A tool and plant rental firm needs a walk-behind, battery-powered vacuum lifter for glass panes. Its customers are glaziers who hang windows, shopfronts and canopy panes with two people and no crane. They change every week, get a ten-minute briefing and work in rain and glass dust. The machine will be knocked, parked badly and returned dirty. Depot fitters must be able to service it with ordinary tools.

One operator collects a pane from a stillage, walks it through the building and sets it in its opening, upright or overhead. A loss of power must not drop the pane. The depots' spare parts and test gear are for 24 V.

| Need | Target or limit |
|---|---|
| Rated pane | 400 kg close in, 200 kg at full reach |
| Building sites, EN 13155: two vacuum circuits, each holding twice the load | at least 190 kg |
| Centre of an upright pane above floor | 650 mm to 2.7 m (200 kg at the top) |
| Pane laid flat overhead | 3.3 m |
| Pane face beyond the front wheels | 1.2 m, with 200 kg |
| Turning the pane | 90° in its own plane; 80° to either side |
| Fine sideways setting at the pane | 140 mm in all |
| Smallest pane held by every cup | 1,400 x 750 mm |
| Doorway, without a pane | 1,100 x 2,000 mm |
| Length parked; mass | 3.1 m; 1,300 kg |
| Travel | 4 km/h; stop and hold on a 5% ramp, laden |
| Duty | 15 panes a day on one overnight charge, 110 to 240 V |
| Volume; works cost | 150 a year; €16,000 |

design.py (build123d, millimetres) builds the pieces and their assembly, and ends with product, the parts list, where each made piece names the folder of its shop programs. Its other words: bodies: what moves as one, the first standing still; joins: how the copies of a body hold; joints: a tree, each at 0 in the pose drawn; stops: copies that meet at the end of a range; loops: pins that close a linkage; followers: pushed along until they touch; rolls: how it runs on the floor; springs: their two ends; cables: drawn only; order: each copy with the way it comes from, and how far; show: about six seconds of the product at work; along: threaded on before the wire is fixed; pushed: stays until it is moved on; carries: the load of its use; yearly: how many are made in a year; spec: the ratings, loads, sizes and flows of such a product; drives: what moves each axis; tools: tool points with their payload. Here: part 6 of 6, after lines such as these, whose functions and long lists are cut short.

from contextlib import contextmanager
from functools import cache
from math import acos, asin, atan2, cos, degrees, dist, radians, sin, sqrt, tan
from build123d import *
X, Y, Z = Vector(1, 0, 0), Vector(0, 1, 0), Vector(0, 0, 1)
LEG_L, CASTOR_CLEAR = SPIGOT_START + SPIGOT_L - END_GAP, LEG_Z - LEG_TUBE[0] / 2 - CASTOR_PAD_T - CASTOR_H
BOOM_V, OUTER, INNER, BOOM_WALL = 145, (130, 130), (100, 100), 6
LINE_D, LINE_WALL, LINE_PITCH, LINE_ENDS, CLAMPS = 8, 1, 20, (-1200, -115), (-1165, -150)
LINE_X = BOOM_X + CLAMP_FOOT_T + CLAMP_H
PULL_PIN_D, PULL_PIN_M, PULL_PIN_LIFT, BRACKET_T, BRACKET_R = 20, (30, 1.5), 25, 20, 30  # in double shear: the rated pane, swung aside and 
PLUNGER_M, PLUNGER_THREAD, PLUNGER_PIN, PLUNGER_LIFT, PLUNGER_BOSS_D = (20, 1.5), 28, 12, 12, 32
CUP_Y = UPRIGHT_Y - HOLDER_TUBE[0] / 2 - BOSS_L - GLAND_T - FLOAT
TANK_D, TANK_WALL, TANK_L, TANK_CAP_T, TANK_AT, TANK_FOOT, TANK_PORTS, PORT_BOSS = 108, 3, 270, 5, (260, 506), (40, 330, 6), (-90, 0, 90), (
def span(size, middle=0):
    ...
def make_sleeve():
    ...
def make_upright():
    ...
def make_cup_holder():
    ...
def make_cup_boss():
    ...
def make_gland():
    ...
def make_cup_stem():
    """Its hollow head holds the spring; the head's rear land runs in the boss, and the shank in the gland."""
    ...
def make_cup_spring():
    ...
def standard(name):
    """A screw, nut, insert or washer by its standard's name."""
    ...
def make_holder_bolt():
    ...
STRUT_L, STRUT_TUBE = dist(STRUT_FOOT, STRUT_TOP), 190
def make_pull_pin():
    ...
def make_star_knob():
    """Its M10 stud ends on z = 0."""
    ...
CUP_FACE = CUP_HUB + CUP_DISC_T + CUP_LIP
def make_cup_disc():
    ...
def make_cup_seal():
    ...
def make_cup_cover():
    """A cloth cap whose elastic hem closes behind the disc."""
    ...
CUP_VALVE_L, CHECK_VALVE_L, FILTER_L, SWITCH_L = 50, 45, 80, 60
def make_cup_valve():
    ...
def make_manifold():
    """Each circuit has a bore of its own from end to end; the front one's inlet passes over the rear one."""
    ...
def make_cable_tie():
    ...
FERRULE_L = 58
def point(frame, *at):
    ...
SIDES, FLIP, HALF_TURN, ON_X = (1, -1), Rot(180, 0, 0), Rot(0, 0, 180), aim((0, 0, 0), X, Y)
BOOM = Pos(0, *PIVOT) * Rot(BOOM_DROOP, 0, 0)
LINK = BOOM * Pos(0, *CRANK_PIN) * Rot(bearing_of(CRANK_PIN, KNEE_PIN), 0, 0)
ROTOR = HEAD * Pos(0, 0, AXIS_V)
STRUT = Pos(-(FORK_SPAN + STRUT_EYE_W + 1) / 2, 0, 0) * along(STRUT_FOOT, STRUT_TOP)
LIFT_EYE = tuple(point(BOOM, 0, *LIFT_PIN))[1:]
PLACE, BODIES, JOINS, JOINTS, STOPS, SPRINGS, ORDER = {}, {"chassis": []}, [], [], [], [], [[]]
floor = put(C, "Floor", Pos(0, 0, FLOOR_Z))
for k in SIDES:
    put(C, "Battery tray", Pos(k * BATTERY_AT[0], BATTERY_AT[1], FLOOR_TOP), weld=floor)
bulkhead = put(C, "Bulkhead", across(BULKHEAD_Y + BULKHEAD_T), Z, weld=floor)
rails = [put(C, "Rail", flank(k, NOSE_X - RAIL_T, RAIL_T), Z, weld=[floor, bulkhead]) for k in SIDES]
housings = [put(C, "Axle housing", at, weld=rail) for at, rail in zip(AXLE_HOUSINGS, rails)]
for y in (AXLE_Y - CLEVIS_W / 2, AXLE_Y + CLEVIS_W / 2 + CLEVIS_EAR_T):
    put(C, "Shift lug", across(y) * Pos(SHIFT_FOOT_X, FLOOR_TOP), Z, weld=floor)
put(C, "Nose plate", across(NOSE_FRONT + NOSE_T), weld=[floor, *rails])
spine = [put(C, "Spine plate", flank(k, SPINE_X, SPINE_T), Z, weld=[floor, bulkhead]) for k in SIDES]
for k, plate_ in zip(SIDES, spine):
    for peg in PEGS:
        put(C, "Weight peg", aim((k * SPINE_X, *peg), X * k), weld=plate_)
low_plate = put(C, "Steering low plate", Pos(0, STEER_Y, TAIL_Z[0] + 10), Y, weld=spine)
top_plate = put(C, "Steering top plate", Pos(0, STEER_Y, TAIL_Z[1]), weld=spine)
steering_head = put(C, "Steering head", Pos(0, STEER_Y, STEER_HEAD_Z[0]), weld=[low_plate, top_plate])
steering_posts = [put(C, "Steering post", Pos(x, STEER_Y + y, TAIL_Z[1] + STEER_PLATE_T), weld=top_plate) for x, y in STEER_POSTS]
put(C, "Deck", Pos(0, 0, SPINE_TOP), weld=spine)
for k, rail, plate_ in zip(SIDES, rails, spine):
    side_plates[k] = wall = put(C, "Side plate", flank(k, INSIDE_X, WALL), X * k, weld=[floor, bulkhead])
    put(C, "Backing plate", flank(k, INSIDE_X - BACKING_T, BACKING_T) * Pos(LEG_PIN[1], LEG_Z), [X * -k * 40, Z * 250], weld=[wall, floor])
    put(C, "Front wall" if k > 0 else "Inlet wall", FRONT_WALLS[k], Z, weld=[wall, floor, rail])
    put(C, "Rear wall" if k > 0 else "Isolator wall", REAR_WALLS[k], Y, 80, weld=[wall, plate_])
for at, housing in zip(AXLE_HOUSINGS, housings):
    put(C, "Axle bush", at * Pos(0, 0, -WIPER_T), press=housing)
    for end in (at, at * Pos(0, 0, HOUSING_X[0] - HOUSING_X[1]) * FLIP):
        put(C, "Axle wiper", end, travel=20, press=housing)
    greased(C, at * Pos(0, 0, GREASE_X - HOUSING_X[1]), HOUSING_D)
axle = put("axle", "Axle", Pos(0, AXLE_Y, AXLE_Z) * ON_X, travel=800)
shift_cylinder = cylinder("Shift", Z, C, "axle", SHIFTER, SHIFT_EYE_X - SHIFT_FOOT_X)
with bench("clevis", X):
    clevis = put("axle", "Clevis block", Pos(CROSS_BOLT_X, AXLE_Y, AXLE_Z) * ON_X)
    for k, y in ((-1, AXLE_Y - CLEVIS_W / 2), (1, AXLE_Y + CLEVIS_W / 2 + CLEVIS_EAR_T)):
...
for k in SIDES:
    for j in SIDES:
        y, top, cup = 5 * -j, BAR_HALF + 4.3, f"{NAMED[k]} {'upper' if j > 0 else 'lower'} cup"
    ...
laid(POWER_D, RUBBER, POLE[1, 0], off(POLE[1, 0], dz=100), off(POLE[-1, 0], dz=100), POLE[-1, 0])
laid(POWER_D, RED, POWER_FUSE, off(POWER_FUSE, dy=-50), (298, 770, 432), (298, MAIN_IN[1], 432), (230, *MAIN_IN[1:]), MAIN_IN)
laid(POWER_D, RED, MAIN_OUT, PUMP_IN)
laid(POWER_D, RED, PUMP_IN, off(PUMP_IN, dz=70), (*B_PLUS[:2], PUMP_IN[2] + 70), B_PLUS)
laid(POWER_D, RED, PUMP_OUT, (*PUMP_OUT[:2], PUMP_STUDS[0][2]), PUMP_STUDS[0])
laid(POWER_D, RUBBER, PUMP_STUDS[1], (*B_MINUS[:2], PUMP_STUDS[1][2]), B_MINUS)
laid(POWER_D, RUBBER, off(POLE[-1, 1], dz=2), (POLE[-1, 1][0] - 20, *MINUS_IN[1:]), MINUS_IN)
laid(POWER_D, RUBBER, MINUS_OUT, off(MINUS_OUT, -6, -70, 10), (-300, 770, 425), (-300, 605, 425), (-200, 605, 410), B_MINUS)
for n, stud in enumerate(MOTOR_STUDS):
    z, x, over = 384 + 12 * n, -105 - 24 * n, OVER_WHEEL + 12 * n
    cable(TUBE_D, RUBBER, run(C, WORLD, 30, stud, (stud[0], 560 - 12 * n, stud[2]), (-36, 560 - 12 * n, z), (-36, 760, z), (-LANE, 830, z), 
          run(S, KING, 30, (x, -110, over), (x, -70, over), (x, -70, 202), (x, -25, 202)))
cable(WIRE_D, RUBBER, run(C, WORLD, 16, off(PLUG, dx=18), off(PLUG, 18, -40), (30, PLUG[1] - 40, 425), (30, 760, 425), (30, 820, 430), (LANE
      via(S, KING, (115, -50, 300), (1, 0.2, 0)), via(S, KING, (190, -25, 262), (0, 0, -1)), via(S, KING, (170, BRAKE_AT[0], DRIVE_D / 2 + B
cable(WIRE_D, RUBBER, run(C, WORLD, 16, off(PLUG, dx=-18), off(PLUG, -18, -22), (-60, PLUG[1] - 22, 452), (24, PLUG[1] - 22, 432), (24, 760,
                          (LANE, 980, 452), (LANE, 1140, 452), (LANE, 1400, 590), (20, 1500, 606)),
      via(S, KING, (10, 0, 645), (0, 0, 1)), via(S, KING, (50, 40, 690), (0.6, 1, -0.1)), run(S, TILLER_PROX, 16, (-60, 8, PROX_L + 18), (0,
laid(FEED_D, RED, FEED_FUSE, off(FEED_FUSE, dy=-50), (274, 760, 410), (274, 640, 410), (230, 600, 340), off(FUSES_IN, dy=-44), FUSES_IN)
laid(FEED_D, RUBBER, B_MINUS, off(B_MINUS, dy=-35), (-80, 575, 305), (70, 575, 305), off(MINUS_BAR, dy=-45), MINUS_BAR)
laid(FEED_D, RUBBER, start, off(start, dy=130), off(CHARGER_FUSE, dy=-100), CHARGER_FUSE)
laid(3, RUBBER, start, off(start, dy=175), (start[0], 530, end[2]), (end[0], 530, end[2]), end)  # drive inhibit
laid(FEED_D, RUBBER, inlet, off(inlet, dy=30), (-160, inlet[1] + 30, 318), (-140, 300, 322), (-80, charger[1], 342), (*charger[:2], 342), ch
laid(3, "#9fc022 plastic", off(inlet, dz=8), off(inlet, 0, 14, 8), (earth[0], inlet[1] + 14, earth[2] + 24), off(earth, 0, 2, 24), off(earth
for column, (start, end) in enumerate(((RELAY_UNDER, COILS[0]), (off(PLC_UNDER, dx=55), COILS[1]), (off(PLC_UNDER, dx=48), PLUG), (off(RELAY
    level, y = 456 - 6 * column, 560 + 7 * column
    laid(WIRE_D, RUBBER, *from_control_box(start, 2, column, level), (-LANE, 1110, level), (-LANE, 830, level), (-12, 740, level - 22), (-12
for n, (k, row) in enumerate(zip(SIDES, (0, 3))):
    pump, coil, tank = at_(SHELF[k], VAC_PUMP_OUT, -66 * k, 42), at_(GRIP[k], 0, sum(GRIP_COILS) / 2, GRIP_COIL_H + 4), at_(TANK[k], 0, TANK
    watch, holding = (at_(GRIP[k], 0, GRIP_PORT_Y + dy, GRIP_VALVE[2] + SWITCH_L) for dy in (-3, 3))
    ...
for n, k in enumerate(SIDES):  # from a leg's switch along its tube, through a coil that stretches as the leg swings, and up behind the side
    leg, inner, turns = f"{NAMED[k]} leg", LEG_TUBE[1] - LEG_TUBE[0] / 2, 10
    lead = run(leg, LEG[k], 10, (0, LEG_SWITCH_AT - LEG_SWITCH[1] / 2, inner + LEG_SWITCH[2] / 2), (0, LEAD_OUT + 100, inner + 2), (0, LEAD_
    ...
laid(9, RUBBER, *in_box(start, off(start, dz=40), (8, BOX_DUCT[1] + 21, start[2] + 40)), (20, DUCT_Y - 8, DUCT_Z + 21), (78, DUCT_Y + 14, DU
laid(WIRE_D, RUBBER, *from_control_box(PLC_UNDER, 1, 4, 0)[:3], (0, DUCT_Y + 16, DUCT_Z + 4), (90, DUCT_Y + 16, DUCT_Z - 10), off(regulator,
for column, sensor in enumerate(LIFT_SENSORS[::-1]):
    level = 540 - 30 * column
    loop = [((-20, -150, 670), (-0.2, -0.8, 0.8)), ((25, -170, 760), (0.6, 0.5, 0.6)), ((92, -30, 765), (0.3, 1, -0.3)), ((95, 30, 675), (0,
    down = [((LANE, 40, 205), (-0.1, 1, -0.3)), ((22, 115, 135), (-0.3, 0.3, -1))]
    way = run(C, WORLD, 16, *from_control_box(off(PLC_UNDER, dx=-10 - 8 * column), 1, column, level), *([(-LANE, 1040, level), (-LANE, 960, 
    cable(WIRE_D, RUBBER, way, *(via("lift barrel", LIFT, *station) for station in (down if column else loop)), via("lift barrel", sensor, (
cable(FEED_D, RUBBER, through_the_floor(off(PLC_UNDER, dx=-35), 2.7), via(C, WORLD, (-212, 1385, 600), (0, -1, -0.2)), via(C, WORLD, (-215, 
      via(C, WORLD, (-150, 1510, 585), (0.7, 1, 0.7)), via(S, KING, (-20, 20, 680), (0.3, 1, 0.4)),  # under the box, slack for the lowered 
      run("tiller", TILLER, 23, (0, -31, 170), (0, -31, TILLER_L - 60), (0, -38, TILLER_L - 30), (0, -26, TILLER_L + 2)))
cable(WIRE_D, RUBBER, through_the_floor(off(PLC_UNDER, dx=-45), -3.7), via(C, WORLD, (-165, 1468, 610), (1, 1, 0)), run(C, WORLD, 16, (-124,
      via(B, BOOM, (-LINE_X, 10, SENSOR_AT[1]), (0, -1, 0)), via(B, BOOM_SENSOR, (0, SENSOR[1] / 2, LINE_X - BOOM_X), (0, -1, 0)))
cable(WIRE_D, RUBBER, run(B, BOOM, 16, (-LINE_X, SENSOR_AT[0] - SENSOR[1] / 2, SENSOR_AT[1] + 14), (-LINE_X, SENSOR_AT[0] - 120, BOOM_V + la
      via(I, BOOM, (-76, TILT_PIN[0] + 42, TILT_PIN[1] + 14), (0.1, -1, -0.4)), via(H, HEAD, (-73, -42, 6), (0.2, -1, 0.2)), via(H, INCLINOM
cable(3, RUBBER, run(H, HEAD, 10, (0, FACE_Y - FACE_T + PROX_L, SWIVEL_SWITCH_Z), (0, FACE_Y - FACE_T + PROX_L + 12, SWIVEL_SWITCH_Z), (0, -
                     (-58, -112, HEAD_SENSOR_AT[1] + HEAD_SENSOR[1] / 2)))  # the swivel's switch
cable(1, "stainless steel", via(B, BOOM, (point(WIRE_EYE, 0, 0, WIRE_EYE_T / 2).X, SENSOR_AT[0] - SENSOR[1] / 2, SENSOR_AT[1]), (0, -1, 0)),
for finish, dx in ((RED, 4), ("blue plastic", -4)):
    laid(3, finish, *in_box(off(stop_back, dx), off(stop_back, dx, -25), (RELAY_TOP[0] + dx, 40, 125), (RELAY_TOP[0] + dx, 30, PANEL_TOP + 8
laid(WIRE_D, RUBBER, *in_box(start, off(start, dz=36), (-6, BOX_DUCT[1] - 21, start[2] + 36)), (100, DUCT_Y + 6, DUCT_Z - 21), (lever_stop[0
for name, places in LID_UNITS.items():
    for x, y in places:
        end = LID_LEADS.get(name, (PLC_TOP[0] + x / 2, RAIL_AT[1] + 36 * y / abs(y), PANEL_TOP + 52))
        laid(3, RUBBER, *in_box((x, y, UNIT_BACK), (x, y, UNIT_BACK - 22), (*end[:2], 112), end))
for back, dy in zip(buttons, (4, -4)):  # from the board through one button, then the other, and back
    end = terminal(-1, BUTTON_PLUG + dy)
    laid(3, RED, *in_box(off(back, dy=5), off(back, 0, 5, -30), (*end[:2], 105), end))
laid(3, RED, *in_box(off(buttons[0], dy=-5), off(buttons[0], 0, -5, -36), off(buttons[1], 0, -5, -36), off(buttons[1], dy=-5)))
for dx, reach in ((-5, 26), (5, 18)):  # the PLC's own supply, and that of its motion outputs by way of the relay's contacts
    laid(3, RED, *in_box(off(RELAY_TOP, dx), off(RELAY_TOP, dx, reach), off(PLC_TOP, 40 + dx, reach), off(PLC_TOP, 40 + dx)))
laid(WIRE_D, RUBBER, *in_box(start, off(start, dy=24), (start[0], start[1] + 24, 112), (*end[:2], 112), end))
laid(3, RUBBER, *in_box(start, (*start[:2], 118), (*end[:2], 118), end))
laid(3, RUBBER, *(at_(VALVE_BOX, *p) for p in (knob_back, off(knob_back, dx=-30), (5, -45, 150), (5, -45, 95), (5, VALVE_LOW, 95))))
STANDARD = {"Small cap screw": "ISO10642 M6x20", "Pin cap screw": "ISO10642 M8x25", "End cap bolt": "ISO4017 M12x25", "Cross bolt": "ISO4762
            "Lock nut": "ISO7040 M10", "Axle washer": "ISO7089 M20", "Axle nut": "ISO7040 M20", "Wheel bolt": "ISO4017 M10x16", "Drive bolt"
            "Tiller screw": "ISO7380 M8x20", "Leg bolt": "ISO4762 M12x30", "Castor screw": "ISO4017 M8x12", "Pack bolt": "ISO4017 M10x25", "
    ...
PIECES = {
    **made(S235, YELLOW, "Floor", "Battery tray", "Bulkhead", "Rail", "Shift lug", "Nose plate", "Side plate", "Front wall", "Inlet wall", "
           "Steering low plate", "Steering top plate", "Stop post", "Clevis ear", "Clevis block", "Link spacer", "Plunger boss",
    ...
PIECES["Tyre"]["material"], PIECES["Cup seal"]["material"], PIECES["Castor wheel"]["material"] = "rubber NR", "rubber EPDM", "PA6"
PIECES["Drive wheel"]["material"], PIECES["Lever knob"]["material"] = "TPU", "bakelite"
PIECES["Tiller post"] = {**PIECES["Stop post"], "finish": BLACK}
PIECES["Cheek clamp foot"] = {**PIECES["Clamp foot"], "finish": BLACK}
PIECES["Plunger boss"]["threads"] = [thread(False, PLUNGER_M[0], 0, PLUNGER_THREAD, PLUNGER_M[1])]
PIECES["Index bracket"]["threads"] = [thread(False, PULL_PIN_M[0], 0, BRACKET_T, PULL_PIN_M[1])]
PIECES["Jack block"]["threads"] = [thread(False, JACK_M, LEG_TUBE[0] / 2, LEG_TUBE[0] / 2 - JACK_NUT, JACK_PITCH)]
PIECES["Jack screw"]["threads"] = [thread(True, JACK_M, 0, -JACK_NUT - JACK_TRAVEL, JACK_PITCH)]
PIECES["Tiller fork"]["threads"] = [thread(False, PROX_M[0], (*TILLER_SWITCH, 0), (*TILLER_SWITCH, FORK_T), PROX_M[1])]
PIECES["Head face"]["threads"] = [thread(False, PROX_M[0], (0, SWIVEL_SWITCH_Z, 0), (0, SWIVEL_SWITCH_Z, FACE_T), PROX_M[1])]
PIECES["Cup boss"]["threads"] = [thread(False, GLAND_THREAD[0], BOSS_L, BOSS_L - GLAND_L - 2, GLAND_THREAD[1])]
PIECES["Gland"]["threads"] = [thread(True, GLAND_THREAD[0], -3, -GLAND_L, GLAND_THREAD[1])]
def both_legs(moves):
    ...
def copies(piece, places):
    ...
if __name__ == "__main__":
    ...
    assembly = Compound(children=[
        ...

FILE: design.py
        *copies(make_pull_pin(), PLACE["Pull pin"]),  # Pull pin
        *copies(make_sleeve(), PLACE["Sleeve"]),  # Sleeve
        *copies(make_upright(), PLACE["Upright"]),  # Upright
        *copies(make_star_knob(), PLACE["Star knob"]),  # Star knob
        *copies(make_cup_holder(), PLACE["Cup holder"]),  # Cup holder
        *copies(make_cup_boss(), PLACE["Cup boss"]),  # Cup boss
        *copies(make_cup_spring(), PLACE["Cup spring"]),  # Cup spring
        *copies(make_cup_stem(), PLACE["Cup stem"]),  # Cup stem
        *copies(make_gland(), PLACE["Gland"]),  # Gland
        *copies(make_holder_bolt(), PLACE["Holder bolt"]),  # Holder bolt
        *copies(standard(STANDARD["Holder nut"]), PLACE["Holder nut"]),  # Holder nut
        *copies(make_cup_disc(), PLACE["Cup disc"]),  # Cup disc
        *copies(make_cup_seal(), PLACE["Cup seal"]),  # Cup seal
        *copies(make_cup_valve(), PLACE["Cup valve"]),  # Cup valve
        *copies(make_cup_cover(), PLACE["Cup cover"]),  # Cup cover
        *copies(make_manifold(), PLACE["Manifold"]),  # Manifold
        *copies(standard(STANDARD["Manifold screw"]), PLACE["Manifold screw"]),  # Manifold screw
        *copies(make_cable_tie(), PLACE["Cable tie"]),  # Cable tie
    ])

PANE_CENTRE = point(ROTOR, 0, CUP_Y - CUP_FACE, 0)
product = {
    "name": "Walk-behind vacuum glazing robot, 400 kg",
    "yearly": 150,
    "pieces": PIECES,
    "bodies": BODIES,
    "joins": JOINS,
    "joints": JOINTS,
    "stops": STOPS,
    "springs": SPRINGS,
    "loops": [{"between": ["lift rod", B], "at": (0, *LIFT_EYE), "axis": X}, {"between": ["link", H], "at": LINK.position, "axis": X}, {"between": ["tilt rod", "rocker"], "at": KNEE, "axis": X},
              {"between": ["strut tube", "tiller"], "at": point(STRUT, 0, 0, STRUT_L), "axis": X}],
    "followers": [{"joint": "stop ring", "between": [stop_ring, front_peg], "pushed": True}],
    "rolls": {"along": -Y, "wheels": [*WHEELS, ["travel", drive_wheel]], "driven_by": "travel"},
    # At 18 MPa: lift 56 kN on a lever of 320 to 450 mm; shift 5.0 kN either way, at its port reliefs' 4 MPa out and 5.7 MPa in; telescope 18 kN in, and 22.6 kN out at its port relief's 11.5 MPa (it buckles at 85 kN).
    # A cylinder's brake is its load-holding valves
    # Tilt pulls 73 kN on 79 to 150 mm from -85 to +50 degrees; at -125 the lever is 35 mm, which gives 2.54 kNm where 400 kg asks 1.85 at most.
    "drives": [{"joint": "travel", "by": [drive_motor, drive_wheel], "rated": 120, "peak": 400, "speed": 510, "brake": True},
               {"joint": "side shift", "by": shift_cylinder, "rated": 5000, "peak": 5000, "speed": 15, "brake": True},
               {"joint": "lift", "by": lift_cylinder, "rated": 17900, "peak": 25000, "speed": 4, "brake": True},
               {"joint": "telescope", "by": reach_cylinder, "rated": 13500, "peak": 22000, "speed": 50, "brake": True},
               {"joint": "tilt", "by": tilt_cylinder, "rated": 5700, "peak": 10700, "speed": 6, "brake": True}],
    # The load limiter allows 400 kg retracted and 200 kg at full reach, and asks for the stabilizers before a pane is swung aside or lifted overhead
    "tools": [{"on": rotor, "at": PANE_CENTRE, "payload_kg": 400}],
    # At the alarm's -0.7 bar and a friction of 0.5, four lips of 280 mm hold 8.6 kN upright, 2.2 times the rated pane, and either diagonal pair 4.3 kN.
    # That is twice the site chart's 215 kg, as EN 13155 asks of each circuit on a building site
    "carries": [{"on": DISCS, "newtons": 3920}],

    "cables": CABLES,
    "order": ORDER[0],
    "show": [{"move": {"tiller": 40}, "seconds": 0.3},
             {"move": {"travel": 180, "lift": 12, "tilt": -15.5, **both_legs({"leg lock": PIN_OUT, "end lock": PIN_OUT})}, "seconds": 0.8},
             {"move": {"tiller": 0, **both_legs({"leg": LEG_OUT})}, "seconds": 0.4},
             {"move": both_legs({"leg lock": 0, "leg end": 180}), "seconds": 0.3},
             {"move": both_legs({"end lock": 0, "jack": CASTOR_CLEAR * JACK_TURNS}), "seconds": 0.3},
             {"move": {"lift": 45, "tilt": -48.5, "telescope": 600, "rotation pin": PLUNGER_LIFT, "swivel pin": PULL_PIN_LIFT}, "seconds": 1.2},
             {"move": {"rotation": 90, "swivel": 45, "side shift": 50}, "seconds": 1},
             {"move": {"rotation pin": 0, "swivel": 0, "side shift": 0}, "seconds": 0.5},
             {"move": {"swivel pin": 0, "lift": 60, "tilt": 26.5}, "seconds": 1},
             {"move": {"lift": 20, "tilt": -23.5, "telescope": 0, "steering": 35, "tiller": 40}, "seconds": 1}],
    "spec": {"grams": 1150000, "volts": 24, "watts": 3200,
             "flows": [*({"of": "air", "bar": -0.8, "in": point(TANK[k], 0, TANK_PORTS[1], FILTER_L - 3), "out": point(TANK[k], 0, TANK_PORTS[2], CHECK_VALVE_L - 3), "bore": 5} for k in SIDES),
                       *({"of": "oil", "bar": 180, "in": point(BOOM, LINE_X, LINE_ENDS[1] + FERRULE_L - 3, v), "out": point(BOOM, LINE_X, LINE_ENDS[0] - FERRULE_L + 3, v), "bore": 5}
                         for v in span(LINE_PITCH, BOOM_V))]},
}
